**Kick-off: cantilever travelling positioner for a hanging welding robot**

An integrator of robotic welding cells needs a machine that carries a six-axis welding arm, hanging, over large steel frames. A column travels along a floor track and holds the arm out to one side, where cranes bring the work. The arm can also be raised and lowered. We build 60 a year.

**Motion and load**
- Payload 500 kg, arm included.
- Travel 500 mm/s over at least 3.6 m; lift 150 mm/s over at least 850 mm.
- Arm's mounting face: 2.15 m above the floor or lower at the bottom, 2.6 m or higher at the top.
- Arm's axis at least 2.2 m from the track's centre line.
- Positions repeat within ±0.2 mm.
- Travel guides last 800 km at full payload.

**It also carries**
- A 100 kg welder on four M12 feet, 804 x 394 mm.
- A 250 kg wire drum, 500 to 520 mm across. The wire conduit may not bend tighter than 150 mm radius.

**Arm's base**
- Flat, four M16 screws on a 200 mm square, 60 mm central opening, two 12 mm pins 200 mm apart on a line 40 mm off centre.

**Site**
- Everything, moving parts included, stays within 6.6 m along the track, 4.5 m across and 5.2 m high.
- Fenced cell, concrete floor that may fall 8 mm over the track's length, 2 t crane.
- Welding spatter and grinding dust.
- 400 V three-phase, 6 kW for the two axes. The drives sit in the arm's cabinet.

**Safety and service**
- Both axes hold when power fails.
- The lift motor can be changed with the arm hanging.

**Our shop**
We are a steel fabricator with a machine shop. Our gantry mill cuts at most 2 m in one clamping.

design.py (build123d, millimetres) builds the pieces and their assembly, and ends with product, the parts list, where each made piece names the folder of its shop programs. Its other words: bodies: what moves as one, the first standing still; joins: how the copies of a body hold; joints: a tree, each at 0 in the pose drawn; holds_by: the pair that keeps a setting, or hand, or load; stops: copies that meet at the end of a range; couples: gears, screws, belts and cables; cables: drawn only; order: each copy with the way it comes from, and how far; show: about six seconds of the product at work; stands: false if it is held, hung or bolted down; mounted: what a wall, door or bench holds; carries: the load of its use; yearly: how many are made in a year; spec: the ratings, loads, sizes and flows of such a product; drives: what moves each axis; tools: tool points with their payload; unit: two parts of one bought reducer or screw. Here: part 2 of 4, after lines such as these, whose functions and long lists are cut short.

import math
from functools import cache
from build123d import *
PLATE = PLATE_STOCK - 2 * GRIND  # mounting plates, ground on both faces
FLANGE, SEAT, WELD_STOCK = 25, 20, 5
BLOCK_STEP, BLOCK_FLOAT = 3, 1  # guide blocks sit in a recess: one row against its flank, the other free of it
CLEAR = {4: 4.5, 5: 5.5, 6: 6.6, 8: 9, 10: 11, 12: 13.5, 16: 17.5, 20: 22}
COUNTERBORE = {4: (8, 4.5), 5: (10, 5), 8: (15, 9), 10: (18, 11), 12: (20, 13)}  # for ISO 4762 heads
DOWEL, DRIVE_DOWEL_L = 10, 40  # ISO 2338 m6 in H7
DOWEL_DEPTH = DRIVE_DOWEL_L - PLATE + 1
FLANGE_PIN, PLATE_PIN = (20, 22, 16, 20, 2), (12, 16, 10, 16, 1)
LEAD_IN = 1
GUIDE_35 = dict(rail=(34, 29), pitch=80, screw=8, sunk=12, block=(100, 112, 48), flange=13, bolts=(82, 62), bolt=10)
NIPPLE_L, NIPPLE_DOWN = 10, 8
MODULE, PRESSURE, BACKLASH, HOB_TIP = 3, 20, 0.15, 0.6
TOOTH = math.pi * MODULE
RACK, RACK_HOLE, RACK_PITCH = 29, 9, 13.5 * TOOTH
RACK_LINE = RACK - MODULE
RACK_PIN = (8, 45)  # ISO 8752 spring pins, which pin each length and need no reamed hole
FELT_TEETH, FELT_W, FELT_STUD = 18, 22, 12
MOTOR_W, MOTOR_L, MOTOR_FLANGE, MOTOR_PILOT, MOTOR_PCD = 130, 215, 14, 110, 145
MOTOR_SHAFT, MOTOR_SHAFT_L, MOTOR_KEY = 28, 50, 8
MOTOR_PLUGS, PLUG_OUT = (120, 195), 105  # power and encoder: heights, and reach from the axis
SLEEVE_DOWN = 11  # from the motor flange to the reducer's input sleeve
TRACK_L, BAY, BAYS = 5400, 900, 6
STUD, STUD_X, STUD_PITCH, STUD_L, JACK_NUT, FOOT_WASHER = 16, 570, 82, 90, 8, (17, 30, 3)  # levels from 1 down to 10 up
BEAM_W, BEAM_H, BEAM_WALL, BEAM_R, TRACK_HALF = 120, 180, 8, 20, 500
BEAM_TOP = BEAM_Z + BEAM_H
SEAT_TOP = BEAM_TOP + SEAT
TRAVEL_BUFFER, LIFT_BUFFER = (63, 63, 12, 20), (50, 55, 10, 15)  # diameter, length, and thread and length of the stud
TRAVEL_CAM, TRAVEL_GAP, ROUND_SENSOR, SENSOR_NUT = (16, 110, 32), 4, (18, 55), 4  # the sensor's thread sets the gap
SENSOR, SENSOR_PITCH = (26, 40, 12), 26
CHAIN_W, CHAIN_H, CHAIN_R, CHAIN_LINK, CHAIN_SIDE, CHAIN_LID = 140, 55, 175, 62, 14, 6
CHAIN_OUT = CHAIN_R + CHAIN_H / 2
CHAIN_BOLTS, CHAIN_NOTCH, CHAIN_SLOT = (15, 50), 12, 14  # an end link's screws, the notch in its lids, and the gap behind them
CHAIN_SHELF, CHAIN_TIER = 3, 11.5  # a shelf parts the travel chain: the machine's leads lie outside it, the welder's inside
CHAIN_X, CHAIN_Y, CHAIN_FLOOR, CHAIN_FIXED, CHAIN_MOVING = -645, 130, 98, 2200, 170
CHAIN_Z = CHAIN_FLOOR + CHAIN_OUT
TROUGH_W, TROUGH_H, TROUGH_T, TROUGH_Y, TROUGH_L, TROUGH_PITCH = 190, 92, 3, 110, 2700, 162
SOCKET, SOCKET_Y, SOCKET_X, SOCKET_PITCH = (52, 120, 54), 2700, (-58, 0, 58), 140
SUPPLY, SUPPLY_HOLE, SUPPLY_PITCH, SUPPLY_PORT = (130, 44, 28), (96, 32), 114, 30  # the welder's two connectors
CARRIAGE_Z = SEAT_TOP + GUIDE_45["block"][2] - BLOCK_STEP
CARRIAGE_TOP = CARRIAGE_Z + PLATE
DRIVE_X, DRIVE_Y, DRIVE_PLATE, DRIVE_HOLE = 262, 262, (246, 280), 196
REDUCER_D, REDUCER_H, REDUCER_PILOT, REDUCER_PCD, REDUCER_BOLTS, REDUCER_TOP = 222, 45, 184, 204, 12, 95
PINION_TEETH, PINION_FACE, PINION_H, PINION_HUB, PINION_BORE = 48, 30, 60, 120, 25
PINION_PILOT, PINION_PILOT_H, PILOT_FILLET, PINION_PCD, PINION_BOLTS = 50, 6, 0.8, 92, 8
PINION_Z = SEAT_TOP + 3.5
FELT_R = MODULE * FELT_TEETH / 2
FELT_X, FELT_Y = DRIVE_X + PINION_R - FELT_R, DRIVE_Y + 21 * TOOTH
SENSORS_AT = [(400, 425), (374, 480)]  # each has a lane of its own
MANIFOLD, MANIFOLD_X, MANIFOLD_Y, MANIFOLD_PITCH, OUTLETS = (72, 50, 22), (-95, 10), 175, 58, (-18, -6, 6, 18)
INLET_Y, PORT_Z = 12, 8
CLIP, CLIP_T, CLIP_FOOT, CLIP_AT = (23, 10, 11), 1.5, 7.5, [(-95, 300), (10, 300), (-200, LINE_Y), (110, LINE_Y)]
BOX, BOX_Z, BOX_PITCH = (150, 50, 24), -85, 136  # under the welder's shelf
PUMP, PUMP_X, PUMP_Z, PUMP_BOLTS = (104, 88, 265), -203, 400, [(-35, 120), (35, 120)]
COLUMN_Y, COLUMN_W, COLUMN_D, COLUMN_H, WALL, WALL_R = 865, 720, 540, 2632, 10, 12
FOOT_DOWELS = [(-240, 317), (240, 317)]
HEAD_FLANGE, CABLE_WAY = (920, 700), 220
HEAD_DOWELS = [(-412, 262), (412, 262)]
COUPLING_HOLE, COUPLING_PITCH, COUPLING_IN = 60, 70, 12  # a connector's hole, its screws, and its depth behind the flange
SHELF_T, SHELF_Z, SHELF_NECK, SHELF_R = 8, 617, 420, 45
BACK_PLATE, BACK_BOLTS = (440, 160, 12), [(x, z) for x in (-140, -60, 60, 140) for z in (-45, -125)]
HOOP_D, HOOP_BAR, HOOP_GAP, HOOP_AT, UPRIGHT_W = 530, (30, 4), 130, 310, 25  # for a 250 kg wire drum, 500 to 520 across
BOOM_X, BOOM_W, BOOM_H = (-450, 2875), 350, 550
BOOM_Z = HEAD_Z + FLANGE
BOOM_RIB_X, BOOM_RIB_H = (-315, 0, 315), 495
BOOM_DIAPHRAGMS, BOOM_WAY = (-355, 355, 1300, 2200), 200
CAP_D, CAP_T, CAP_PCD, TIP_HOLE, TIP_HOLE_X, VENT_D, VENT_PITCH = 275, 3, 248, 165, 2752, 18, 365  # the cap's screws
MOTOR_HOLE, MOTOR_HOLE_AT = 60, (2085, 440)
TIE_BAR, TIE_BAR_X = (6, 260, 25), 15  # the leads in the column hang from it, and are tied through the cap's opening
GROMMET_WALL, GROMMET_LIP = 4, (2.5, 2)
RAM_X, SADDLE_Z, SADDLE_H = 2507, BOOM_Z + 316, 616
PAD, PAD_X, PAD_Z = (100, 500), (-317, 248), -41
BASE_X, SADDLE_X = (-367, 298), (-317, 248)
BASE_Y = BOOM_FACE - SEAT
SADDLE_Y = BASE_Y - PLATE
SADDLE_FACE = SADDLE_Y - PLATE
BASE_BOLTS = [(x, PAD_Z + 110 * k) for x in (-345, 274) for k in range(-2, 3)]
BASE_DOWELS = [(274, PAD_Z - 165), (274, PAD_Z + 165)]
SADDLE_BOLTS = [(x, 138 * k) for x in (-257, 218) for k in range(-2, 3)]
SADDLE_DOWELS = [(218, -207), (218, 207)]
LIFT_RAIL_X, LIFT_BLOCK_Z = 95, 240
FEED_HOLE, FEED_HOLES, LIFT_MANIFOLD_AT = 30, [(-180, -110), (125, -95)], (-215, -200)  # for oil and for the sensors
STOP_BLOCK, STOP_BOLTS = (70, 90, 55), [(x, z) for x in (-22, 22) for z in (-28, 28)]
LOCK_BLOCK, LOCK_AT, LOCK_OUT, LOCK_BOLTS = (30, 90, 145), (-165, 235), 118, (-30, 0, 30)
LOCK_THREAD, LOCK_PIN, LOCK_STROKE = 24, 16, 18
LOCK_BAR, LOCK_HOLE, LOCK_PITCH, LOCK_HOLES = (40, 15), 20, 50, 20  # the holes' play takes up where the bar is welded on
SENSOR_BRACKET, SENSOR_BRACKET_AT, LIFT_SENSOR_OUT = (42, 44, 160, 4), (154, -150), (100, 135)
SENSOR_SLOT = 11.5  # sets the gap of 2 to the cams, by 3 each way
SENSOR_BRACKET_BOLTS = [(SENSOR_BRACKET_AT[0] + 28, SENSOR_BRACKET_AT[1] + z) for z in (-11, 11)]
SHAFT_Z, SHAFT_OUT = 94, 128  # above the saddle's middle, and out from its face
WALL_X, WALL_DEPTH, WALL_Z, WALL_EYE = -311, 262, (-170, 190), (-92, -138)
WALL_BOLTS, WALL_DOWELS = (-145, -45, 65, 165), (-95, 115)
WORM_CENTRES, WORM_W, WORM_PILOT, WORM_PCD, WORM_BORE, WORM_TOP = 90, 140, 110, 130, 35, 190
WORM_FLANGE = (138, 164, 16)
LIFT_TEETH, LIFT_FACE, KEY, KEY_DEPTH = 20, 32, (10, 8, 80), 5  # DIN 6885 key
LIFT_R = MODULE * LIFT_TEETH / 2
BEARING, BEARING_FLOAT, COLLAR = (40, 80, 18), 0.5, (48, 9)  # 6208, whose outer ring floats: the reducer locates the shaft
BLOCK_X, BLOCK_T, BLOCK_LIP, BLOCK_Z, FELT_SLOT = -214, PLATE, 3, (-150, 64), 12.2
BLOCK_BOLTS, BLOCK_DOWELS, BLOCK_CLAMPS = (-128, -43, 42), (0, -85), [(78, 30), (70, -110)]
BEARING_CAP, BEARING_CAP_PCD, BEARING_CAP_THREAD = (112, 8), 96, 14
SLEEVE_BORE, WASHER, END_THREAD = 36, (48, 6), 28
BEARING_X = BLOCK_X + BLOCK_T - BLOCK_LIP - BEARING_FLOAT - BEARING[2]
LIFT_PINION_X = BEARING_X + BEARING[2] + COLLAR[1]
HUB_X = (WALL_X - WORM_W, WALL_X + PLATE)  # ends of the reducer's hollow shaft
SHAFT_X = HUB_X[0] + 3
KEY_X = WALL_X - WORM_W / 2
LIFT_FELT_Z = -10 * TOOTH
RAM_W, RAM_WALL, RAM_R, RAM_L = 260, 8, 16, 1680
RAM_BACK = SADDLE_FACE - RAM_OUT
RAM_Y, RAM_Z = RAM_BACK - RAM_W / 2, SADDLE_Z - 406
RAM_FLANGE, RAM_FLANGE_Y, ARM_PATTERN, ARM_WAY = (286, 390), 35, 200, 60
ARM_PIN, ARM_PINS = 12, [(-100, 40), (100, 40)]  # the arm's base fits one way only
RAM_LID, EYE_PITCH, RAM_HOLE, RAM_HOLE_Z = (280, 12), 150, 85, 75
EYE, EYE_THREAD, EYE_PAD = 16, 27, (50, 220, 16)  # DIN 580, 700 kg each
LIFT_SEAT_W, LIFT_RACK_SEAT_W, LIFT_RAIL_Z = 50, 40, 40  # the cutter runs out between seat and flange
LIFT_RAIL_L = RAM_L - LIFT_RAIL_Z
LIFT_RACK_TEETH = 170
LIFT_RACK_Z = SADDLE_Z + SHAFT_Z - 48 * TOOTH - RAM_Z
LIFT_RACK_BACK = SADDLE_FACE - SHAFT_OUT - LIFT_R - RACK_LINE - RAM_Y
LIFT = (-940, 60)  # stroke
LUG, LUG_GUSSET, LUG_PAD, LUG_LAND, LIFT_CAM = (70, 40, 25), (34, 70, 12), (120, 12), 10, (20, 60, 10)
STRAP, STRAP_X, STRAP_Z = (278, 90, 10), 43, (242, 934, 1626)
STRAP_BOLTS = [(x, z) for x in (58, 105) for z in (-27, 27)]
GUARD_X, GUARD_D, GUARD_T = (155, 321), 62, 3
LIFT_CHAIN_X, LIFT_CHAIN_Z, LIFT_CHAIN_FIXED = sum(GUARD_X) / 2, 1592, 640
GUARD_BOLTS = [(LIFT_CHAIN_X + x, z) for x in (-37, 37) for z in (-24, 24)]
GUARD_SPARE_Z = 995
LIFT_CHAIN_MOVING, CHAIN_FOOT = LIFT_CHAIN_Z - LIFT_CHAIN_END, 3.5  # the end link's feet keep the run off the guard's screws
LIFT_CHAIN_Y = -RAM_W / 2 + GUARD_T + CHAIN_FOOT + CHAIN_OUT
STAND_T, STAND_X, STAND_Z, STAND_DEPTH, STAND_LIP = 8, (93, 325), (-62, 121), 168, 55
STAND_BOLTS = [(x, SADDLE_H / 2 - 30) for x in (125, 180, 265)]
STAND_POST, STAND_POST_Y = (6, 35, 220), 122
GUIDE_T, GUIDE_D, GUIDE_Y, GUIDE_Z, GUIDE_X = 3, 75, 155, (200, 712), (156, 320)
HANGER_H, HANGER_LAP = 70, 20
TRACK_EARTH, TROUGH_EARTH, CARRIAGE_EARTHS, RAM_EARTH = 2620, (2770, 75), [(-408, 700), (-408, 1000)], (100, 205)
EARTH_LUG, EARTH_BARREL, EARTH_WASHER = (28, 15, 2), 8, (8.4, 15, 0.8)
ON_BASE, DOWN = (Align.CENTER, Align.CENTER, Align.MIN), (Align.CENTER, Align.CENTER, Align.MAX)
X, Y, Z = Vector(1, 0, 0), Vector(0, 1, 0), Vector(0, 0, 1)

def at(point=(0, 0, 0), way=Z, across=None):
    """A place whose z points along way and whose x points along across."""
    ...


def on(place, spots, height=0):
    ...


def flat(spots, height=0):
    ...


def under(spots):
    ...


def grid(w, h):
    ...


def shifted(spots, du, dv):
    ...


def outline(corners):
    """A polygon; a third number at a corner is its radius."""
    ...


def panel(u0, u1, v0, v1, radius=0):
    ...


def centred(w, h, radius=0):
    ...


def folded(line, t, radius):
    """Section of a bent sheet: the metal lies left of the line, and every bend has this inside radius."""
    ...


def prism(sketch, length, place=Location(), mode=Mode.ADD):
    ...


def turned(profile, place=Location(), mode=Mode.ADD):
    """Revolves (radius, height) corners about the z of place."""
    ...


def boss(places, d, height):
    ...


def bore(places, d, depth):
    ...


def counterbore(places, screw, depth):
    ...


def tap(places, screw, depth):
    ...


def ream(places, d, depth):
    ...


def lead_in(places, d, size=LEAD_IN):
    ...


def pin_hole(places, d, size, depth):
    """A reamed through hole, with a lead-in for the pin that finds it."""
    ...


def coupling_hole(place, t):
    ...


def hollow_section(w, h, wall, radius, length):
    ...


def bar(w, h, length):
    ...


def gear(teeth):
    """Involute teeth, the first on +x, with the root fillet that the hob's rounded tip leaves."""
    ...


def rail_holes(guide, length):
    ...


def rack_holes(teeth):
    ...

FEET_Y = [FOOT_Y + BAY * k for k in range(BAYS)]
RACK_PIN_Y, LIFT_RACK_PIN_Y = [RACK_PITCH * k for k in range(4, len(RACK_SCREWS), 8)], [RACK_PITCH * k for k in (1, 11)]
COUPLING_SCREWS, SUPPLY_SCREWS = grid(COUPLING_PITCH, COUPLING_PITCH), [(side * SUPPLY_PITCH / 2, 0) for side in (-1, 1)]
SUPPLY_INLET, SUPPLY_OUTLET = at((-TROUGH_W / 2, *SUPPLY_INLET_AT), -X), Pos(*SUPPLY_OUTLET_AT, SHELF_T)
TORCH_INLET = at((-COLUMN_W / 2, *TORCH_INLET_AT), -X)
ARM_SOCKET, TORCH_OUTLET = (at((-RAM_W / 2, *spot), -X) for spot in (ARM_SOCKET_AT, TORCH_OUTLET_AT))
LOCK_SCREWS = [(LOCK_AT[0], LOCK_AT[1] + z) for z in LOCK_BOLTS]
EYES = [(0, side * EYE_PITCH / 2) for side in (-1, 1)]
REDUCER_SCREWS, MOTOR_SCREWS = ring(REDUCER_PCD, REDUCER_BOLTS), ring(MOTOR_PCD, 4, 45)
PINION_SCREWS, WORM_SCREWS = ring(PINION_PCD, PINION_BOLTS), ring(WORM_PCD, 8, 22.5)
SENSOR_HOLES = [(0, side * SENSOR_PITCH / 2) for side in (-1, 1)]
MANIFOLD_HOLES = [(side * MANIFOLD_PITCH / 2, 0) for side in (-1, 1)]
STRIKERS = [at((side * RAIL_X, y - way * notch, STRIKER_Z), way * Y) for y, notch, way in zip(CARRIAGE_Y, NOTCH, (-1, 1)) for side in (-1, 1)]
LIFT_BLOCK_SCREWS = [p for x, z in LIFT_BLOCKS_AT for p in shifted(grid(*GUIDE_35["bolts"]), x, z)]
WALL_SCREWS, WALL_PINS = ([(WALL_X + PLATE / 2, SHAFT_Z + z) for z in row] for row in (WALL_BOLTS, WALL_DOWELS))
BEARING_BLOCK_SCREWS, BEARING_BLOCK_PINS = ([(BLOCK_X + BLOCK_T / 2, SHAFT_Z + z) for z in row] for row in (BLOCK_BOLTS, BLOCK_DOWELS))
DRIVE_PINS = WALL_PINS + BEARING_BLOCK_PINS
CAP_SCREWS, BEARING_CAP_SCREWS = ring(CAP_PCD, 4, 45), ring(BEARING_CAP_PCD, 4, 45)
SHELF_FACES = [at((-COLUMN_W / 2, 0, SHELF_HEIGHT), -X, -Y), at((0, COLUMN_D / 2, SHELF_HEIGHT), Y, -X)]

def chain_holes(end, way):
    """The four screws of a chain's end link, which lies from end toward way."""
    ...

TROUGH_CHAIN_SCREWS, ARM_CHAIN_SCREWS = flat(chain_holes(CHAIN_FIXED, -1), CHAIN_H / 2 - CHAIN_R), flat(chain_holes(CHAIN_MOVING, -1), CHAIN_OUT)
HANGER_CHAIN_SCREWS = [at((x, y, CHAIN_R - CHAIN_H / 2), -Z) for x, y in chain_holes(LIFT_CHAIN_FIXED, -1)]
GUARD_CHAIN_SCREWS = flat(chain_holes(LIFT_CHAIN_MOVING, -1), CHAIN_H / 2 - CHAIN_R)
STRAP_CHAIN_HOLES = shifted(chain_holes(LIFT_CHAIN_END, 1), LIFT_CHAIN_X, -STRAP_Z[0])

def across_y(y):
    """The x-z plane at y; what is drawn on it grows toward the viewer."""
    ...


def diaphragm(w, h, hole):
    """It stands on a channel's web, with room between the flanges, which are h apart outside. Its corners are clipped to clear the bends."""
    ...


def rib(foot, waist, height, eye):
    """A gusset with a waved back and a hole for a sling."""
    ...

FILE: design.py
# ---- Boom. Its pieces lie about the column's axis, z from the boom's underside
def make_boom_shell():
    """Underside, saddle side and top, bent from one plate."""
    half, start, length = BOOM_W / 2, BOOM_X[0] + WALL, BOOM_X[1] - BOOM_X[0] - 2 * WALL
    with BuildPart() as shell:
        prism(folded([(half, BOOM_H), (-half, BOOM_H), (-half, 0), (half, 0)], WALL, WALL_R), length, at((start, 0, 0), X))
        bore(flat([(0, 0)], BOOM_H), CABLE_WAY, BOOM_H)
        bore(flat([(TIP_HOLE_X, 0)], BOOM_H), TIP_HOLE, WALL)
        bore(flat(CAP_SCREWS, BOOM_H), 5, WALL)
        bore(on(across_y(-half), [MOTOR_HOLE_AT]), MOTOR_HOLE, WALL)
        bore(on(across_y(-half), shifted(FEED_HOLES, RAM_X, SADDLE_Z - BOOM_Z)), FEED_HOLE, WALL)
    return shell.part


def make_boom_back():
    with BuildPart() as plate:
        prism(panel(BOOM_X[0] + WALL, BOOM_X[1] - WALL, WALL, BOOM_H - WALL), WALL)
    return plate.part


def make_boom_end():
    w, h, bend = BOOM_W / 2, BOOM_H / 2, WALL + WALL_R
    with BuildPart() as plate:
        prism(outline([(-w, -h, bend), (w, -h, 3), (w, h, 3), (-w, h, bend)]), WALL)
        bore(flat([(0, side * VENT_PITCH / 2) for side in (-1, 1)], WALL), VENT_D, WALL)
    return plate.part


def make_boom_diaphragm():
    return diaphragm(BOOM_W, BOOM_H, BOOM_WAY)


def make_boom_rib():
    return rib((HEAD_FLANGE[1] - BOOM_W) / 2 - 12, 82, BOOM_RIB_H, 68)


def boom_pad(middle, dowels):
    """Its origin is the saddle's."""
    with BuildPart() as pad:
        prism(centred(*PAD, 6), SEAT, Pos(middle, PAD_Z))
        bore(flat([p for p in BASE_BOLTS if p[0] * middle > 0], SEAT), 12, SEAT)
        if dowels:
            bore(flat(dowels, SEAT), PLATE_PIN[2], SEAT)
    return pad.part


def make_inner_pad():
    return boom_pad(PAD_X[0], None)


def make_outer_pad():
    return boom_pad(PAD_X[1], BASE_DOWELS)


def make_tie_bar():
    return bar(*TIE_BAR)


def make_boom_cap():
    with BuildPart() as cap:
        Cylinder(CAP_D / 2, CAP_T, align=ON_BASE)
        bore(flat(CAP_SCREWS, CAP_T), CLEAR[5], CAP_T)
    return cap.part


# ---- Saddle and lift drive
def make_base_plate():
    with BuildPart() as plate:
        prism(panel(*BASE_X, -SADDLE_H / 2, SADDLE_H / 2, 12), PLATE)
        counterbore(flat(BASE_BOLTS, PLATE), 12, PLATE)
        bore(flat(SADDLE_BOLTS, PLATE), 12, PLATE)
        pin_hole(under(BASE_DOWELS), PLATE_PIN[0], PLATE_PIN[4], PLATE)
        bore(flat(SADDLE_DOWELS, PLATE), PLATE_PIN[2], PLATE)
        bore(flat(STAND_BOLTS, PLATE), 8, PLATE)
        bore(flat(FEED_HOLES, PLATE), FEED_HOLE, PLATE)
    return plate.part


def saddle_groove(side):
    """The flanks of the groove for one row of blocks. The row beside the rack lies against its outer flank."""
    half = GUIDE_35["block"][0] / 2
    return side * LIFT_RAIL_X - half - BLOCK_FLOAT * (side > 0), side * LIFT_RAIL_X + half + BLOCK_FLOAT


def make_saddle():
    with BuildPart() as plate:
        prism(panel(*SADDLE_X, -SADDLE_H / 2, SADDLE_H / 2, 12), PLATE)
        for side in (-1, 1):
            prism(panel(*saddle_groove(side), -SADDLE_H / 2, SADDLE_H / 2), BLOCK_STEP, Pos(0, 0, PLATE - BLOCK_STEP), Mode.SUBTRACT)
        counterbore(flat(SADDLE_BOLTS, PLATE), 12, PLATE)
        counterbore(under(LIFT_BLOCK_SCREWS + WALL_SCREWS + BEARING_BLOCK_SCREWS + STOP_BOLTS + LOCK_SCREWS), 10, PLATE)
        pin_hole(under(SADDLE_DOWELS), PLATE_PIN[0], PLATE_PIN[4], PLATE)
        bore(flat(DRIVE_PINS, PLATE), DOWEL, PLATE)
        bore(flat(FEED_HOLES, PLATE), FEED_HOLE, PLATE)
        tap(flat(SENSOR_BRACKET_BOLTS + shifted(MANIFOLD_HOLES, *LIFT_MANIFOLD_AT), PLATE), 5, 12)
    return plate.part


def saddle_edge(heights, t):
    """Places on the edge by which a piece about the pinion shaft stands on the saddle."""
    return [at((SHAFT_OUT, z, t / 2), X) for z in heights]


def wall_outline(foot=SHAFT_OUT):
    front = SHAFT_OUT - WALL_DEPTH
    return outline([(front, WALL_Z[0], 6), (foot, WALL_Z[0]), (foot, WALL_Z[1]), (front, WALL_Z[1], 6)])


def make_reducer_wall():
    with BuildPart() as wall:
        prism(wall_outline(), PLATE)
        bore(flat([(0, 0)], PLATE), WORM_PILOT, PLATE)  # H7
        lead_in([at(way=-Z)], WORM_PILOT)
        bore(flat(WORM_SCREWS, PLATE), CLEAR[10], PLATE)
        bore(flat([WALL_EYE], PLATE), 10, PLATE)  # for a lifting eye
        tap(saddle_edge(WALL_BOLTS, PLATE), 10, 22)
        ream(saddle_edge(WALL_DOWELS, PLATE), DOWEL, DOWEL_DEPTH)
    return wall.part


def block_outline(foot=SHAFT_OUT):
    low, high = BLOCK_Z
    return outline([(foot, low), (foot, high), (-high, high, high - 10), (-high, -50, 40), (-40, low, 15)])


def make_bearing_block():
    """The felt gear's axle slides down out of its slot when its nut is slackened."""
    felt, r = FELT_R - LIFT_R, FELT_SLOT / 2
    with BuildPart() as block:
        prism(block_outline(), BLOCK_T)
        bore([at(way=-Z)], BEARING[1], BLOCK_T - BLOCK_LIP)  # H7
        bore([at(way=-Z)], BEARING[1] - 2 * BLOCK_LIP, BLOCK_T)
        lead_in([at(way=-Z)], BEARING[1])
        tap([at((u, v, 0), -Z) for u, v in BEARING_CAP_SCREWS], 6, BEARING_CAP_THREAD)
        bore(flat([(felt, LIFT_FELT_Z)], BLOCK_T), FELT_SLOT, BLOCK_T)
        prism(panel(felt - r, felt + r, BLOCK_Z[0], LIFT_FELT_Z), BLOCK_T, mode=Mode.SUBTRACT)
        bore(flat(BLOCK_CLAMPS, BLOCK_T), CLEAR[8], BLOCK_T)  # hold it down while it is bored
        tap(saddle_edge(BLOCK_BOLTS, BLOCK_T), 10, 22)
        ream(saddle_edge(BLOCK_DOWELS, BLOCK_T), DOWEL, DOWEL_DEPTH)
    return block.part


def make_bearing_cap():
    (d, t), spigot, r = BEARING_CAP, BEARING_X - BEARING_FLOAT - BLOCK_X, (BEARING[1] - 0.1) / 2
    inside = BEARING[1] / 2 - BLOCK_LIP
    with BuildPart() as cap:
        turned([(inside, 0), (d / 2 - LEAD_IN, 0), (d / 2, LEAD_IN), (d / 2, t), (r, t), (r, t + spigot - LEAD_IN), (r - LEAD_IN, t + spigot), (inside, t + spigot)])
        bore(flat(BEARING_CAP_SCREWS, t), CLEAR[6], t)
    return cap.part


def shaft_profile():
    """(radius, height) from the shaft's tail up to the back of the pinion."""
    r, seat, collar = (WORM_BORE - 0.03) / 2, (BEARING[0] + 0.01) / 2, COLLAR[0] / 2  # g6 and k5
    step, shoulder = BEARING_X + 0.5 - SHAFT_X, BEARING_X + BEARING[2] - SHAFT_X
    return [(r - LEAD_IN, 0), (r, LEAD_IN), (r, step), (seat - LEAD_IN, step), (seat, step + LEAD_IN), (seat, shoulder), (collar, shoulder), (collar, LIFT_PINION_X - SHAFT_X)]


def make_pinion_shaft():
    width, height, length = KEY
    collar, back = shaft_profile()[-1]
    with BuildPart() as shaft:
        turned([(0, 0), *shaft_profile()[:-1], (collar, back, 1), (collar + 1.1, back), (collar + 1.1, back + 1), (0, back + 1)])
        prism(gear(LIFT_TEETH), LIFT_FACE, Pos(0, 0, back))
        with BuildSketch(Plane(origin=(WORM_BORE / 2 - KEY_DEPTH, 0, KEY_X - SHAFT_X), x_dir=Z, z_dir=X)):
            SlotOverall(length, width)
        extrude(amount=height, mode=Mode.SUBTRACT)
        tap([at(way=-Z)], 12, END_THREAD)
    return shaft.part


def make_shaft_sleeve():
    inside, r, length = SLEEVE_BORE / 2, COLLAR[0] / 2, BEARING_X - HUB_X[1]
    with BuildPart() as sleeve:
        turned([(inside, 0), (r - 0.5, 0), (r, 0.5), (r, length - 0.5), (r - 0.5, length), (inside, length)])
    return sleeve.part


def make_end_washer():
    (d, t), inside = WASHER, CLEAR[12] / 2
    with BuildPart() as washer:
        turned([(inside, 0), (d / 2, 0), (d / 2, t - LEAD_IN), (d / 2 - LEAD_IN, t), (inside, t)])
    return washer.part


def make_stop_block():
    w, h, out = STOP_BLOCK
    with BuildPart() as block:
        Box(w, h, out, align=ON_BASE)
        tap([at((x, z, 0), -Z) for x, z in STOP_BOLTS], 10, 22)
        tap([at((0, side * h / 2, out / 2), side * Y) for side in (-1, 1)], 10, 20)
    return block.part


def make_lock_block():
    w, h, out = LOCK_BLOCK
    with BuildPart() as block:
        Box(w, h, out, align=ON_BASE)
        tap([at((0, z, 0), -Z) for z in LOCK_BOLTS], 10, 22)
        bore([at((w / 2, 0, LOCK_OUT), X)], LOCK_THREAD, w)
    return block.part


def make_sensor_bracket():
    foot, width, out, t = SENSOR_BRACKET
    with BuildPart() as bracket:
        prism(folded([(0, out), (0, 0), (foot, 0)], t, t), width, across_y(width / 2))
        with BuildSketch():
            with Locations(*shifted(SENSOR_BRACKET_BOLTS, *(-v for v in SENSOR_BRACKET_AT))):
                SlotOverall(SENSOR_SLOT, CLEAR[5])
        extrude(amount=t, mode=Mode.SUBTRACT)
        bore([at((0, v, reach), -X) for reach in LIFT_SENSOR_OUT for _, v in SENSOR_HOLES], 4, t)
    return bracket.part


# ---- Stand for the lift chain: x from the ram's axis, y from the back of the base plate
def make_stand_bracket():
    (left, right), (low, high) = STAND_X, STAND_Z
    with BuildPart() as bracket:
        prism(folded([(left, 0), (right, 0), (right, STAND_DEPTH)], STAND_T, 1.5 * STAND_T), high - low, Pos(0, 0, low))
        prism(panel(right - 3 * STAND_T, right, low, high - STAND_LIP), STAND_DEPTH, across_y(STAND_DEPTH), Mode.SUBTRACT)
        bore(on(across_y(0), shifted(STAND_BOLTS, 0, -SADDLE_H / 2)), CLEAR[8], STAND_T)
    return bracket.part


def make_stand_post():
    return bar(*STAND_POST)


def make_stand_arm():
    # Carries the inboard post
    return bar(*STAND_POST[:2], STAND_POST_Y - STAND_POST[1] / 2 - STAND_T)


def make_stand_tie():
    return bar(*STAND_POST[:2], GUIDE_X[1] - GUIDE_X[0] - 2 * GUIDE_T - 2 * STAND_POST[0])


def make_chain_guide():
    (left, right), (low, high), lip = GUIDE_X, GUIDE_Z, GUIDE_Y - GUIDE_D
    with BuildPart() as guide:
        prism(folded([(right, lip), (right, GUIDE_Y), (left, GUIDE_Y), (left, lip)], GUIDE_T, GUIDE_T), high - low, Pos(0, 0, low))
        prism(outline([(lip, low, 15), (GUIDE_Y, low), (GUIDE_Y, high), (lip, high, 30)]), right - left, at((left, 0, 0), X), Mode.INTERSECT)
    return guide.part


CHAIN_BACK = RAM_Y + LIFT_CHAIN_Y + CHAIN_OUT - BASE_Y
CHAIN_END = RAM_Z + LIFT_CHAIN_Z - LIFT_CHAIN_FIXED - SADDLE_Z - SADDLE_H / 2


def make_chain_hanger():
    """Holds the chain's fixed end, between the lips of the guide; z from that end."""
    half, back = (GUIDE_X[1] - GUIDE_X[0]) / 2 - GUIDE_T, GUIDE_Y - GUIDE_D + HANGER_LAP
    with BuildPart() as hanger:
        prism(folded([(-half, back), (-half, CHAIN_BACK), (half, CHAIN_BACK), (half, back)], GUIDE_T, GUIDE_T), HANGER_H)
        bore(on(across_y(CHAIN_BACK), chain_holes(0, 1)), CLEAR[5], GUIDE_T)
    return hanger.part


# ---- Ram. Its pieces stand about its axis, z from the top of its flange
def make_ram_tube():
    with BuildPart() as tube:
        add(hollow_section(RAM_W, RAM_W, RAM_WALL, RAM_R, RAM_L))
        bore([at((RAM_W / 2, 0, RAM_HOLE_Z), X)], RAM_HOLE, RAM_WALL)
        for place in (ARM_SOCKET, TORCH_OUTLET):
            coupling_hole(place, RAM_WALL)
        bore(on(across_y(-RAM_W / 2), [p for z in STRAP_Z for p in shifted(STRAP_BOLTS, 0, z)]), 8, RAM_WALL)
    return tube.part


def make_ram_flange():
    """Nothing stands out of its underside, which takes the arm's base."""
    with BuildPart() as plate:
        prism(centred(*RAM_FLANGE, 15), FLANGE, Pos(0, RAM_FLANGE_Y))
        bore(flat(grid(ARM_PATTERN, ARM_PATTERN), FLANGE), 16, FLANGE)  # for the arm's base or its adapter
        bore(flat([(0, 0)], FLANGE), ARM_WAY, FLANGE)
        bore(flat([RAM_EARTH], FLANGE), 8, FLANGE)
        pin_hole(under(ARM_PINS), ARM_PIN, LEAD_IN, FLANGE)
    return plate.part


def make_ram_lid():
    w, t = RAM_LID
    with BuildPart() as lid:
        prism(centred(w, w, 8), t)
        bore(flat(EYES, t), EYE, t)
    return lid.part


def make_eye_pad():
    """Under the lid; with it the eyes have their whole thread."""
    w, length, t = EYE_PAD
    with BuildPart() as pad:
        Box(w, length, t, align=ON_BASE)
        bore(flat(EYES, t), EYE, t)
    return pad.part


def ram_seat(width, length, shoulder, holes):
    """The rail or rack lies against a shoulder at this x."""
    with BuildPart() as seat:
        prism(panel(-width / 2, width / 2, 0, length), SEAT)
        prism(panel(shoulder, width / 2, 0, length), SEAT + WELD_STOCK)
        bore(flat([(0, z) for z in holes], SEAT), 8, SEAT)
    return seat.part


def make_lift_rail_seat():
    return ram_seat(LIFT_SEAT_W, LIFT_RAIL_L, GUIDE_35["rail"][0] / 2, rail_holes(GUIDE_35, LIFT_RAIL_L))


def make_lift_rack_seat():
    return ram_seat(LIFT_RACK_SEAT_W, round(LIFT_RACK_TEETH * TOOTH), RACK_HOLE, rack_holes(LIFT_RACK_TEETH) + LIFT_RACK_PIN_Y)


def make_lock_bar():
    """Its origin lies under the lowest hole."""
    w, t = LOCK_BAR
    with BuildPart() as piece:
        prism(panel(-w / 2, w / 2, -LOCK_PITCH, LOCK_PITCH * LOCK_HOLES), t)
        bore(flat([(0, LOCK_PITCH * k) for k in range(LOCK_HOLES)], t), LOCK_HOLE, t)
    return piece.part


def make_lug_pad():
    """Spreads a stop lug's load from the tube's wall to both rail seats."""
    height, t = LUG_PAD
    with BuildPart() as pad:
        prism(centred(2 * LIFT_RAIL_X - LIFT_SEAT_W, height), t)
    return pad.part


def make_stop_lug():
    with BuildPart() as lug:
        prism(outline([(-LUG[0] / 2, 0), (LUG[0] / 2, 0), (LUG[0] / 2, LUG[1], 8), (-LUG[0] / 2, LUG[1], 8)]), LUG[2])
    return lug.part


def make_lug_gusset():
    out, height, t = LUG_GUSSET
    with BuildPart() as gusset:
        prism(outline([(0, 0), (out, 0), (out, 8), (8, height), (0, height)]), t, Pos(0, 0, -t / 2))
    return gusset.part


def make_lift_cam():
    return bar(LIFT_CAM[0], LIFT_CAM[2], LIFT_CAM[1])


def make_guard_strap():
    length, height, t = STRAP
    with BuildPart() as strap:
        prism(panel(STRAP_X, STRAP_X + length, -height / 2, height / 2, 6), t)
        bore(flat(STRAP_BOLTS, t), CLEAR[8], t)
        bore(flat(GUARD_BOLTS + STRAP_CHAIN_HOLES, t), 5, t)  # the lowest strap also holds the chain's moving end
    return strap.part


def make_ram_guard():
    """The channel in which the lift chain's moving run lies; y from the ram's front."""
    (left, right), low, high = GUARD_X, STRAP_Z[0] - STRAP[1] / 2, STRAP_Z[-1] + STRAP[1] / 2
    screws = [p for z in STRAP_Z for p in shifted(GUARD_BOLTS, 0, z)] + shifted(STRAP_CHAIN_HOLES, 0, STRAP_Z[0])
    spare = [(x, GUARD_SPARE_Z) for x, _ in STRAP_CHAIN_HOLES[::2]]
    with BuildPart() as guard:
        prism(folded([(left, GUARD_D), (left, 0), (right, 0), (right, GUARD_D)], GUARD_T, GUARD_T), high - low, Pos(0, 0, low))
        bore(on(across_y(0), screws + spare), CLEAR[5], GUARD_T)
    return guard.part


# ---- Bought parts
def rail_section(guide, play=0):
    w, h = guide["rail"][0] / 2 + play, guide["rail"][1]
    half = [(w, 0), (w, 0.25 * h), (w - 0.15 * h, 0.42 * h), (w - 0.15 * h, 0.58 * h - play), (w, 0.74 * h - play), (w, 0.9 * h), (w - 0.1 * h, h + play)]
    return outline(half + [(-x, z) for x, z in half[::-1]])


def make_rail(guide, length):
    h, places = guide["rail"][1], flat([(0, y) for y in rail_holes(guide, length)], guide["rail"][1])
    with BuildPart() as rail:
        prism(rail_section(guide), length, across_y(length))
        bore(places, CLEAR[guide["screw"]], h)
        bore(places, COUNTERBORE[guide["screw"]][0], guide["sunk"])
    return rail.part


def make_guide_block(guide):
    """z from the foot of its rail; the oil nipple points along +y."""
    (w, length, h), steel, waist = guide["block"], 0.7 * guide["block"][1], guide["bolts"][0] / 2 - 8
    with BuildPart() as block:
        prism(panel(-waist, waist, 9, h - 1, 3), length, across_y(length / 2))
        prism(panel(-w / 2, w / 2, h - guide["flange"], h), steel, across_y(steel / 2))
        prism(rail_section(guide, 0.04), length, across_y(length / 2), Mode.SUBTRACT)
        bore(flat(grid(*guide["bolts"]), h), guide["bolt"], guide["flange"])
        boss([at((0, length / 2, h - NIPPLE_DOWN), Y)], 9, NIPPLE_L)
    return block.part


def make_rack(teeth, pins):
    """Along y; its back lies at x = 0 and its teeth point to -x. Both ends lie in a gap."""
    slope, root = math.tan(math.radians(PRESSURE)), RACK_LINE - 1.25 * MODULE
    tip, foot = TOOTH / 4 - MODULE * slope, TOOTH / 4 + 1.25 * MODULE * slope
    edge = [(-x, (k + 0.5) * TOOTH + y) for k in range(teeth) for x, y in ((root, -foot), (RACK, -tip), (RACK, tip), (root, foot))]
    with BuildPart() as rack:
        prism(outline([(0, 0), (0, teeth * TOOTH), (-root, teeth * TOOTH), *edge[::-1], (-root, 0)]), RACK)
        counterbore(flat([(-RACK_HOLE, y) for y in rack_holes(teeth)], RACK), 8, RACK)
        bore(flat([(-RACK_HOLE, y) for y in pins], RACK), RACK_PIN[0], RACK)
    return rack.part


def make_felt_axle(reach, stud):
    """Its shoulder lies at z = 0, and the gear runs from reach on. Oil goes in at the stud's end."""
    end, r = reach + FELT_W + 0.3, FELT_STUD / 2
    with BuildPart() as axle:
        turned([(0, -stud), (r, -stud), (r, 0), (11, 0), (11, reach - 0.3), (r, reach - 0.3), (r, end), (11, end), (11, end + 2), (0, end + 2)])
    return axle.part


def make_plunger_body():
    """Its nose ends at z = 0; the spring is inside."""
    thread = LOCK_BLOCK[0]
    with BuildPart() as body:
        boss([Pos(0, 0, -thread)], LOCK_THREAD, thread)
        with BuildSketch(Plane.XY.offset(-thread)):
            RegularPolygon(15, 6, major_radius=False)
        extrude(amount=-12)
        boss([Pos(0, 0, -52)], LOCK_THREAD, 10)
        bore([Location()], LOCK_PIN + 0.06, 2 * LOCK_STROKE)
        bore([Location()], 10.1, 52)
    return body.part


def make_plunger_pin():
    r, knob = LOCK_PIN / 2, -52 - LOCK_STROKE
    with BuildPart() as pin:
        turned([(0, knob - 24), (20, knob - 24, 6), (20, knob - 14, 2), (12, knob - 8), (12, knob), (5, knob), (5, -2 * LOCK_STROKE), (r, -2 * LOCK_STROKE), (r, -LEAD_IN), (r - LEAD_IN, 0), (0, 0)])
    return pin.part


def make_felt_gear():
    with BuildPart() as wheel:
        prism(gear(FELT_TEETH), FELT_W)
        bore(flat([(0, 0)], FELT_W), 12.1, FELT_W)
    return wheel.part


def make_motor_case():
    """Stator, brake and encoder; the plugs point along +y."""
    w, cap = MOTOR_W / 2, MOTOR_L - 38
    with BuildPart() as case:
        prism(centred(MOTOR_W, MOTOR_W, 10), MOTOR_FLANGE)
        with BuildSketch(Plane.XY.offset(MOTOR_FLANGE)) as body:
            Rectangle(MOTOR_W - 4, MOTOR_W - 4)
            chamfer(body.vertices(), 36)
        extrude(amount=cap - MOTOR_FLANGE)
        turned([(0, cap), (w - 17, cap), (w - 17, MOTOR_L, 6), (0, MOTOR_L)])
        boss([Pos(0, 0, -6)], MOTOR_PILOT - 0.03, 6)
        for z, d in zip(MOTOR_PLUGS, (30, 20)):
            boss([at((0, 40, z), Y)], d, PLUG_OUT - 40)
        turned([(0, -6), (15.05, -6), (15.05, 20), (33, 20), (33, 125), (12.55, 125), (12.55, 145), (45.5, 145), (45.5, 153), (6.5, 153), (6.5, 190), (26, 190), (26, 195), (0, 195)], mode=Mode.SUBTRACT)
        bore(flat(MOTOR_SCREWS, MOTOR_FLANGE), CLEAR[8], MOTOR_FLANGE)
    return case.part

def make_motor_rotor():
    """Keyed shaft, magnets, brake disc and encoder disc."""
    r = MOTOR_SHAFT / 2
    with BuildPart() as rotor:
        turned([(0, -MOTOR_SHAFT_L), (r - 1, -MOTOR_SHAFT_L), (r, 1 - MOTOR_SHAFT_L), (r, -6), (15, -6), (15, 20.1), (32.5, 20.1), (32.5, 124.9), (12.5, 124.9), (12.5, 145.3), (45, 145.3), (45, 152.7), (6, 152.7), (6, 191), (25, 191), (25, 193), (0, 193)])
        prism(panel(r - 4, r + 3, -MOTOR_KEY / 2, MOTOR_KEY / 2), 36, Pos(0, 0, 3 - MOTOR_SHAFT_L))
    return rotor.part


def motor_flange(place, t):
    """Recess and threads for the servo."""
    bore([place], MOTOR_PILOT, 7)
    lead_in([place], MOTOR_PILOT)
    bore([place], MOTOR_SHAFT + 10, SLEEVE_DOWN)
    bore(on(place, MOTOR_SCREWS), 8, t)


def input_shaft(d, length):
    """A reducer's keyed sleeve for the motor shaft, with its sun or worm below; z from the motor flange."""
    sleeve = MOTOR_SHAFT_L + 8
    with BuildPart() as shaft:
        turned([(0, -SLEEVE_DOWN), (22, -SLEEVE_DOWN), (22, -sleeve), (d / 2, -sleeve), (d / 2, -length), (0, -length)])
        bore([Location()], MOTOR_SHAFT + 0.02, MOTOR_SHAFT_L + 2)
        lead_in([Pos(0, 0, -SLEEVE_DOWN)], MOTOR_SHAFT)
        prism(panel(0, MOTOR_SHAFT / 2 + 3.3, -MOTOR_KEY / 2, MOTOR_KEY / 2), MOTOR_SHAFT_L - 6, Pos(0, 0, -MOTOR_SHAFT_L - 2), Mode.SUBTRACT)
    return shaft.part


OUTPUT_Z = PINION_Z + PINION_H - CARRIAGE_TOP - PLATE


def make_planetary_case():
    r, pilot = REDUCER_D / 2, (REDUCER_PILOT - 0.04) / 2
    with BuildPart() as case:
        turned([(70.05, -PLATE - 8), (pilot - 1, -PLATE - 8), (pilot, -PLATE - 7), (pilot, 0), (r, 0), (r, REDUCER_H - 2), (r - 2, REDUCER_H), (70, REDUCER_H), (62, REDUCER_H + 20), (22.05, REDUCER_H + 20), (22.05, 30.1), (78.05, 30.1), (78.05, -12.1), (70.05, -12.1)])
        prism(centred(MOTOR_W, MOTOR_W, 10), REDUCER_TOP - REDUCER_H - 20, Pos(0, 0, REDUCER_H + 20))
        bore([Pos(0, 0, REDUCER_TOP - SLEEVE_DOWN + 0.1)], 44.1, REDUCER_TOP - SLEEVE_DOWN)
        motor_flange(Pos(0, 0, REDUCER_TOP), 22)
        counterbore(flat(REDUCER_SCREWS, REDUCER_H), 8, REDUCER_H)
    return case.part


def make_planetary_input():
    return input_shaft(24, REDUCER_TOP + 5)


def make_planetary_output():
    with BuildPart() as carrier:
        turned([(0, OUTPUT_Z), (70, OUTPUT_Z), (70, -12), (78, -12), (78, 30), (12.1, 30), (12.1, -5.1), (0, -5.1)])
        bore([at((0, 0, OUTPUT_Z), -Z)], PINION_PILOT, PINION_PILOT_H + 2)
        lead_in([at((0, 0, OUTPUT_Z), -Z)], PINION_PILOT)
        bore([at((x, y, OUTPUT_Z), -Z) for x, y in PINION_SCREWS], 10, 22)
    return carrier.part


WORM_MOTOR = at((-WORM_CENTRES, WORM_TOP, -WORM_W / 2), Y, -Z)


def make_worm_case():
    """z along the hollow shaft from the face that bears on the wall; x points to the saddle and y up."""
    front, back, low, high, side = -168, 88, -100, 152, 12
    with BuildPart() as case:
        prism(panel(front + 12, back, low, high, 14), WORM_W - 2 * side, Pos(0, 0, side - WORM_W))
        for v0, v1 in ((low, low + 62), (high - 62, high)):
            prism(panel(front, front + 60, v0, v1, 4), WORM_W - 2 * side, Pos(0, 0, side - WORM_W))
            bore([at((front, (v0 + v1) / 2, z), -X) for z in (-25, 25 - WORM_W)], 10, 18)
        for v in range(low + 84, high - 70, 28):
            prism(panel(front + 4, front + 20, v - 3, v + 3), WORM_W - 4 * side, Pos(0, 0, 2 * side - WORM_W))
        boss(flat([(front + 24, v) for v in range(low + 18, high - 60, 52)], -side), 13, 7)
        boss([Pos(0, 0, -WORM_W)], WORM_PCD + 26, WORM_W)
        boss([Location()], WORM_PILOT - 0.04, PLATE - 4)
        boss([WORM_MOTOR * Pos(0, 0, high - WORM_TOP)], 104, WORM_TOP - high - WORM_FLANGE[2])
        bore([WORM_MOTOR], 44.1, WORM_TOP - low - 20.1)
        bore([Pos(0, 0, PLATE)], 55.1, WORM_W + PLATE)
        bore([Pos(0, 0, 18.1 - WORM_W / 2)], 2 * WORM_CENTRES - 43.5, 36.2)
        bore(flat(WORM_SCREWS), 10, 20)
    return case.part


def make_worm_flange():
    w, d, t = WORM_FLANGE
    with BuildPart() as plate:
        prism(centred(w, d, 8), t, Pos(0, 0, -t))
        motor_flange(Location(), t)
        bore([Pos(0, 0, 0.1 - SLEEVE_DOWN)], 44.1, t)
    return plate.part


def make_worm_input():
    return input_shaft(44, WORM_TOP + 79.8)


def make_worm_output():
    wheel = WORM_CENTRES - 22.2
    with BuildPart() as hub:
        turned([(0, -WORM_W), (27.5, -WORM_W), (27.5, -WORM_W / 2 - 18), (wheel, -WORM_W / 2 - 18), (wheel, 18 - WORM_W / 2), (27.5, 18 - WORM_W / 2), (27.5, PLATE), (0, PLATE)])
        bore([Pos(0, 0, PLATE)], WORM_BORE, WORM_W + PLATE)
        lead_in([Pos(0, 0, PLATE)], WORM_BORE)
        prism(panel(0, WORM_BORE / 2 + 3.3, -KEY[0] / 2, KEY[0] / 2), WORM_W + PLATE, Pos(0, 0, -WORM_W), Mode.SUBTRACT)
    return hub.part


def make_key():
    with BuildPart() as key:
        with BuildSketch():
            SlotOverall(KEY[2], KEY[0])
        extrude(amount=KEY[1])
    return key.part


def make_bearing_ring(outer):
    inside, outside, w = BEARING[0] / 2, BEARING[1] / 2, BEARING[2]
    race = inside + 6
    with BuildPart() as piece:
        if outer:
            turned([(race + 0.02, 0.3), (outside - 6, 0.3), (outside - 6, 0), (outside, 0, 1), (outside, w, 1), (outside - 6, w), (outside - 6, w - 0.3), (race + 0.02, w - 0.3), (race + 0.02, w / 2 + 3.02), (race + 3.02, w / 2), (race + 0.02, w / 2 - 3.02)])
        else:
            turned([(inside, 0, 1), (race, 0), (race, w / 2 - 3), (race + 3, w / 2), (race, w / 2 + 3), (race, w), (inside, w, 1)])
    return piece.part


def chain(first, second, screws, shelf=0):
    """A closed cable chain, bent about x: the first run lies below and the second above, both along +y."""
    runs, inside = ((-1, first), (1, second)), CHAIN_W - 2 * CHAIN_SIDE

    def band(h, short=0):
        r, big = CHAIN_R - h / 2, CHAIN_R + h / 2
        with BuildSketch() as sketch:
            with BuildLine():
                for side, length in runs:
                    Polyline((0, side * r), (length - short, side * r), (length - short, side * big), (0, side * big))
                for radius in (r, big):
                    ThreePointArc((0, -radius), (-radius, 0), (0, radius))
            make_face()
        return sketch.sketch

    with BuildPart() as links:
        prism(band(CHAIN_H), CHAIN_W, at((-CHAIN_W / 2, 0, 0), X))
        prism(band(CHAIN_H - 2 * CHAIN_LID), inside, at((-inside / 2, 0, 0), X), Mode.SUBTRACT)
        for side, length in runs:
            with Locations((0, length - 2 * CHAIN_LINK, side * CHAIN_R)):
                Box(inside, CHAIN_SLOT, CHAIN_H, mode=Mode.SUBTRACT)
            with Locations((0, length, side * CHAIN_R)):
                Box(inside, 2 * CHAIN_NOTCH, CHAIN_H, mode=Mode.SUBTRACT)
        if shelf:
            prism(band(shelf, CHAIN_NOTCH), inside, at((-inside / 2, 0, 0), X))
        counterbore(screws, 5, CHAIN_H)
    return links.part


def make_travel_chain(moving):
    with BuildPart() as part:
        add(chain(CHAIN_FIXED, CHAIN_MOVING, TROUGH_CHAIN_SCREWS + ARM_CHAIN_SCREWS, CHAIN_SHELF))
        split(bisect_by=Plane.XY.offset(CHAIN_H / 2 - CHAIN_R + 2), keep=Keep.TOP if moving else Keep.BOTTOM)
    return part.part


def make_lift_chain(moving):
    end, link, rise, gap = LIFT_CHAIN_MOVING, LIFT_CHAIN_MOVING - 3 * CHAIN_LINK, LIFT[1] + 1, 1
    low, high, middle = -CHAIN_OUT - CHAIN_FOOT, CHAIN_H - CHAIN_OUT, -CHAIN_R
    rides = [(rise, low), (end, low), (end, high), (link, high), (link, middle), (rise, middle)]
    sweeps = [(0, low), (end, low), (end, high), (link - rise, high), (link - rise, middle + gap), (0, middle + gap)]
    with BuildPart() as part:
        add(chain(end, LIFT_CHAIN_FIXED, HANGER_CHAIN_SCREWS + GUARD_CHAIN_SCREWS))
        with Locations(*[(side * (CHAIN_W - CHAIN_SIDE) / 2, end - sum(CHAIN_BOLTS) / 2, low) for side in (-1, 1)]):
            Box(CHAIN_SIDE, sum(CHAIN_BOLTS), CHAIN_FOOT, align=ON_BASE)
        bore(GUARD_CHAIN_SCREWS, CLEAR[5], CHAIN_H + CHAIN_FOOT)
        prism(outline(rides if moving else sweeps), CHAIN_W, at((-CHAIN_W / 2, 0, 0), X), Mode.INTERSECT if moving else Mode.SUBTRACT)
    return part.part


def make_buffer(d, length, stud, stud_l):
    with BuildPart() as buffer:
        turned([(0, -stud_l), (stud / 2, -stud_l), (stud / 2, 0), (d / 2, 0), (d / 2, 4), (d / 2 - 3, length, 5), (0, length)])
    return buffer.part


def make_grommet(d, t):
    """Lines a hole of this diameter in a wall that lies under z = 0."""
    (lip, thick), r = GROMMET_LIP, d / 2
    with BuildPart() as grommet:
        turned([(r - GROMMET_WALL, thick, 1.5), (r - GROMMET_WALL, -t - thick, 1.5), (r, -t - thick), (r + lip, -t), (r, -t), (r, 0), (r + lip, 0), (r + lip, thick, 1)])
    return grommet.part


def make_sensor():
    """Senses toward +z; the lead leaves along y."""
    with BuildPart() as sensor:
        prism(centred(*SENSOR[:2], 2), SENSOR[2])
        counterbore(flat(SENSOR_HOLES, SENSOR[2]), 4, SENSOR[2])
    return sensor.part


def make_manifold():
    w, d, h = MANIFOLD
    with BuildPart() as block:
        prism(centred(w, d, 3), h - 8)
        prism(centred(w - 26, d, 2), h)
        boss(flat([(x, y) for x in OUTLETS for y in (-12, 12)], h), 9, 5)
        boss([at((x, d / 2, PORT_Z), Y) for x in OUTLETS] + [at((side * w / 2, INLET_Y, PORT_Z), side * X) for side in (-1, 1)], 9, NIPPLE_L)
        bore(flat(MANIFOLD_HOLES, h), CLEAR[5], h)
    return block.part


def make_clip(w, d, h):
    hole = w / 2 + CLIP_FOOT
    with BuildPart() as clip:
        prism(folded([(-w / 2, 0), (-w / 2, h), (w / 2, h), (w / 2, 0), (hole + 6, 0)], CLIP_T, 1), d, across_y(d / 2))
        bore(flat([(hole, 0)], CLIP_T), CLEAR[5], CLIP_T)
    return clip.part


def make_pump():
    """Tank below, motor and timer above; its back lies at y = 0."""
    w, d, h = PUMP
    with BuildPart() as pump:
        prism(panel(-w / 2, w / 2, 0, d, 6), 0.55 * h)
        prism(panel(-w / 2 - 4, w / 2 + 4, 0, d + 10, 4), 14, Pos(0, 0, 0.55 * h))
        with BuildSketch(Plane.XY.offset(0.55 * h)) as head:
            with Locations((0, d / 2 + 2)):
                Rectangle(w, d - 4)
            chamfer(head.vertices(), 8)
        extrude(amount=0.45 * h)
        boss([at((w / 2, 26, h - 34), X)], 20, 16)
        boss(flat([(-w / 2 + 22, d - 22)], h), 12, 3)
        bore(on(across_y(0), PUMP_BOLTS), 6, 14)
    return pump.part


BOX_PORTS, BOX_PLUG = [(x, -10) for x in (44, 22, 0, -22, -44)] + [(0, 12)], 30


def make_sensor_box():
    w, d, h = BOX
    with BuildPart() as box:
        prism(centred(w, d, 6), 6)
        prism(centred(w - 30, d, 4), h)
        boss(flat(BOX_PORTS, h), 15, BOX_PLUG)
        bore(flat([(side * BOX_PITCH / 2, 0) for side in (-1, 1)], 6), CLEAR[5], 6)
    return box.part


def make_base_socket():
    """A keyed plug housing; the gland points to the chain, and the cabinet's plug goes into the other end."""
    w, length, h = SOCKET
    with BuildPart() as socket:
        prism(centred(w - 16, SOCKET_PITCH + 14, 6), 5)
        prism(centred(w, length, 5), h)
        prism(centred(w - 12, h - 22, 3), 14, across_y(length / 2) * Pos(0, h / 2 + 5), Mode.SUBTRACT)
        boss([at((0, -length / 2, CHAIN_H / 2), -Y)], 34, 4)
        bore(flat([(0, side * SOCKET_PITCH / 2) for side in (-1, 1)], 5), CLEAR[5], 5)
    return socket.part


def make_coupling():
    """A round connector, whose flange lies on a wall at z = 0."""
    with BuildPart() as socket:
        prism(centred(COUPLING_PITCH + 16, COUPLING_PITCH + 16, 6), 4)
        boss([Pos(0, 0, -COUPLING_IN)], COUPLING_HOLE - 4, COUPLING_IN + 22)
        bore([Pos(0, 0, 22)], COUPLING_HOLE - 14, 14)
        bore(flat(COUPLING_SCREWS, 4), CLEAR[6], 4)
    return socket.part


def make_supply_socket():
    """A keyed housing for the welder's mains, work return and gas, whose flange lies on a wall at z = 0."""
    length, w, h = SUPPLY
    with BuildPart() as socket:
        prism(centred(length, w, 5), 4)
        prism(centred(SUPPLY_HOLE[0] - 2, SUPPLY_HOLE[1] - 2, 4), COUPLING_IN + h, Pos(0, 0, -COUPLING_IN))
        prism(centred(SUPPLY_HOLE[0] - 10, SUPPLY_HOLE[1] - 10, 2), 14, Pos(0, 0, h - 14), Mode.SUBTRACT)
        bore(flat(SUPPLY_SCREWS, 4), CLEAR[5], 4)
    return socket.part


def make_earth_lug():
    reach, w, t = EARTH_LUG
    with BuildPart() as lug:
        prism(outline([(-w / 2, -w / 2, 6), (reach - 12, -w / 2, 3), (reach - 12, w / 2, 3), (-w / 2, w / 2, 6)]), t)
        boss([at((reach, 0, EARTH_BARREL / 2 + 0.5), -X)], EARTH_BARREL, 16)
        bore([Pos(0, 0, t)], EARTH_WASHER[0], t)
    return lug.part


def make_lifting_eye():
    with BuildPart() as eye:
        turned([(0, -EYE_THREAD), (EYE / 2, -EYE_THREAD), (EYE / 2, 0), (17.5, 0), (17.5, 5), (10, 12), (0, 12)])
        with Locations(at((0, 0, 30.5), X)):
            Torus(24.5, 7)
    return eye.part


@cache
def make_screw(standard, d, length):
    """ISO4762, ISO7380 or ISO4017; the head stands on z = 0."""
    r = d / 2
    with BuildPart() as screw:
        turned([(0, -length), (r - 0.5, -length), (r, 0.5 - length), (r, 0), (0, 0)])
        if standard == "ISO4017":
            add(make_nut(d, 0.65 * d, False))
        else:
            if standard == "ISO4762":
                head, top = {4: 7, 5: 8.5, 6: 10, 8: 13, 10: 16, 12: 18, 20: 30}[d] / 2, d
                turned([(0, 0), (head, 0), (head, 0.9 * top), (head - 0.1 * d, top), (0, top)])
            else:
                head, top = {5: 9.5, 6: 10.5, 8: 14}[d] / 2, 0.55 * d
                turned([(0, 0), (head, 0), (head, 0.15 * top), (0.75 * head, 0.7 * top), (0.45 * head, top), (0, top)])
            with BuildSketch(Plane.XY.offset(top)):
                RegularPolygon(0.4 * d if standard == "ISO4762" else 0.3 * d, 6, major_radius=False)
            extrude(amount=-0.55 * top, mode=Mode.SUBTRACT)
    return screw.part


def make_nut(d, height, tapped=True):
    with BuildPart() as nut:
        with BuildSketch():
            RegularPolygon({5: 8, 8: 13, 12: 18, 16: 24, 18: 24}[d] / 2, 6, major_radius=False)
            if tapped:
                Circle(d / 2, mode=Mode.SUBTRACT)
        extrude(amount=height)
    return nut.part


def make_nyloc_nut():
    with BuildPart() as nut:  # ISO 7040 M5
        add(make_nut(5, 4.7))
        turned([(2.5, 4.7), (3.75, 4.7), (3.2, 6.2), (2.5, 6.2)])
    return nut.part


def make_washer(inside, outside, t):
    with BuildPart() as washer:
        turned([(inside / 2, 0), (outside / 2, 0), (outside / 2, t), (inside / 2, t)])
    return washer.part


def make_pin(d, start, end, lead=LEAD_IN):
    with BuildPart() as pin:
        turned([(0, start), (d / 2 - lead, start), (d / 2, start + lead), (d / 2, end - lead), (d / 2 - lead, end), (0, end)])
    return pin.part


def make_spring_pin():
    d, length = RACK_PIN
    with BuildPart() as pin:
        add(make_pin(d, -length, 0, 0.5))
        bore([Location()], d - 3, length)
        prism(panel(0, d, -0.3, 0.3), length, Pos(0, 0, -length), Mode.SUBTRACT)
    return pin.part


def make_locating_pin(sizes, diamond=False):
    """Head g6, standing on z = 0, and shank p6, pressed into H7. A diamond pin bears only toward +y and -y."""
    d, length, shank_d, shank, _ = sizes
    r, seat, nose = (d - 0.02) / 2, (shank_d + 0.02) / 2, 0.4 * length
    with BuildPart() as pin:
        turned([(0, 0), (r, 0), (r, length - nose), (r - nose * math.tan(math.radians(15)), length), (0, length)])
        if diamond:
            prism(outline([(0, -0.7 * d), (0.43 * d, 0), (0, 0.7 * d), (-0.43 * d, 0)]), length, mode=Mode.INTERSECT)
        turned([(0, -shank), (seat - 0.5, -shank), (seat, 1 - shank), (seat, 0), (0, 0)])
    return pin.part


# ---- Frames of the sub-assemblies
CARRIAGE = Pos(0, 0, CARRIAGE_TOP)
DRIVE = CARRIAGE * Pos(DRIVE_X, DRIVE_Y, PLATE)
TRAVEL_MOTOR = DRIVE * Pos(0, 0, REDUCER_TOP)
COLUMN = CARRIAGE * Pos(0, COLUMN_Y)
BOOM = Pos(0, COLUMN_Y, BOOM_Z)
BASE, SADDLE = (at((RAM_X, y, SADDLE_Z), -Y) for y in (BASE_Y, SADDLE_Y))
SADDLE_FRONT, SADDLE_REAR = SADDLE * Pos(0, 0, PLATE), SADDLE * Rot(180, 0, 0)
SHAFT = at((RAM_X, SADDLE_FACE - SHAFT_OUT, SADDLE_Z + SHAFT_Z), X)
WORM = SHAFT * Pos(0, 0, WALL_X)
LIFT_MOTOR = WORM * WORM_MOTOR * Rot(0, 0, 180)
STAND = Pos(RAM_X, BASE_Y, SADDLE_Z + SADDLE_H / 2)
RAM = Pos(RAM_X, RAM_Y, RAM_Z)
RAM_FRONT = RAM * across_y(-RAM_W / 2)
TROUGH = Pos(CHAIN_X, 0, CHAIN_FLOOR - TROUGH_T)
TRAVEL_CHAIN = Pos(CHAIN_X, CHAIN_Y, CHAIN_Z)
LIFT_CHAIN = RAM * at((LIFT_CHAIN_X, LIFT_CHAIN_Y, LIFT_CHAIN_Z), Y, X)
FEET = [Pos(0, y) * Rot(0, 0, turn) for turn in (0, 180) for y in FEET_Y]
STUDS = [p for foot in FEET for p in on(foot, [(STUD_X, side * STUD_PITCH / 2) for side in (-1, 1)])]
COVERS = [Pos(0, BAY * (k + 0.5)) * Rot(0, 0, turn) for turn in (0, 180) for k in range(BAYS)]
ENDS = [Location(), Pos(0, TRACK_L) * Rot(0, 0, 180)]
SHELVES = [COLUMN * face for face in SHELF_FACES]
SHELF_TOPS = [p * at((0, 0, BACK_PLATE[2]), Y, -X) for p in SHELVES]
HOOP = SHELF_TOPS[1] * Pos(0, HOOP_AT, SHELF_T)
RAM_SEATS = [RAM * at((side * LIFT_RAIL_X, RAM_W / 2, LIFT_RAIL_Z), Y, -X) for side in (-1, 1)]
LIFT_RACK = RAM * at((-RAM_W / 2 - SEAT, LIFT_RACK_BACK, LIFT_RACK_Z), -X, -Y)
SENSOR_LEG = SADDLE_FRONT * Pos(*SENSOR_BRACKET_AT)
LIFT_SENSORS = [SENSOR_LEG * at((0, 0, out), -X, Z) for out in LIFT_SENSOR_OUT]
LAND_TOP = SEAT_TOP + WELD_STOCK
TRAVEL_SENSORS = flat(SENSORS_AT, LAND_TOP + TRAVEL_CAM[2] + TRAVEL_GAP + ROUND_SENSOR[1])
FELT_SEAT = CARRIAGE * Pos(FELT_X, FELT_Y)
TRAVEL_FELT, LIFT_FELT = FELT_SEAT * at(way=-Z), SHAFT * Pos(FELT_R - LIFT_R, LIFT_FELT_Z, BLOCK_X + BLOCK_T)
TRAVEL_FELT_REACH, LIFT_FELT_REACH = CARRIAGE_TOP - SEAT_TOP - RACK + 1, 13
TRAVEL_FELT_STUD, LIFT_FELT_STUD, FELT_WASHER = 14, 42, (13, 24, 2.5)
PLUNGER = SADDLE_FRONT * at((LOCK_AT[0] + LOCK_BLOCK[0] / 2, LOCK_AT[1], LOCK_OUT), X)
TORCH_COUPLINGS, SUPPLY_SOCKETS = [COLUMN * TORCH_INLET, RAM * TORCH_OUTLET], [TROUGH * SUPPLY_INLET, SHELF_TOPS[0] * SUPPLY_OUTLET]
PLATE_PINS = on(BASE, BASE_DOWELS) + on(SADDLE, SADDLE_DOWELS)
FLANGE_PINS = on(COLUMN, FOOT_DOWELS) + on(COLUMN, HEAD_DOWELS, COLUMN_H)
MANIFOLDS = on(CARRIAGE, [(x, MANIFOLD_Y) for x in MANIFOLD_X]) + on(SADDLE_FRONT, [LIFT_MANIFOLD_AT])
STOP_FACE = STOP_BLOCK[1] / 2 + LIFT_BUFFER[1]
LUGS_Z = (SADDLE_Z - STOP_FACE - LIFT[1] - LUG[2], SADDLE_Z + STOP_FACE - LIFT[0])
LUG_Y = RAM_BACK + LUG_PAD[1]
SENSOR_BOX = SHELVES[0] * Pos(0, BOX_Z, BACK_PLATE[2])
STRIKER_PLACES = [Pos(0, 0, CARRIAGE_Z) * p for p in STRIKERS]
BOOM_SIDE = BOOM * across_y(-BOOM_W / 2)
POSTS_X = (GUIDE_X[0] + GUIDE_T + STAND_POST[0] / 2, GUIDE_X[1] - GUIDE_T - STAND_POST[0] / 2)
POST_Z = STAND_Z[1] - STAND_LIP + 6
EARTHS = [at((-TRACK_HALF, TRACK_EARTH, BEAM_TOP + SEAT / 2), -X, -Y), *(p * Rot(0, 0, -90) for p in on(CARRIAGE, CARRIAGE_EARTHS)), RAM * Pos(*RAM_EARTH)]
TROUGH_BOND = [at((-TRACK_HALF, TROUGH_EARTH[0], BEAM_TOP + SEAT / 2), -X), TROUGH * at((TROUGH_W / 2, *TROUGH_EARTH), X)]


def sunk(places, screw):
    return [p * Pos(0, 0, -COUNTERBORE[screw][1]) for p in places]
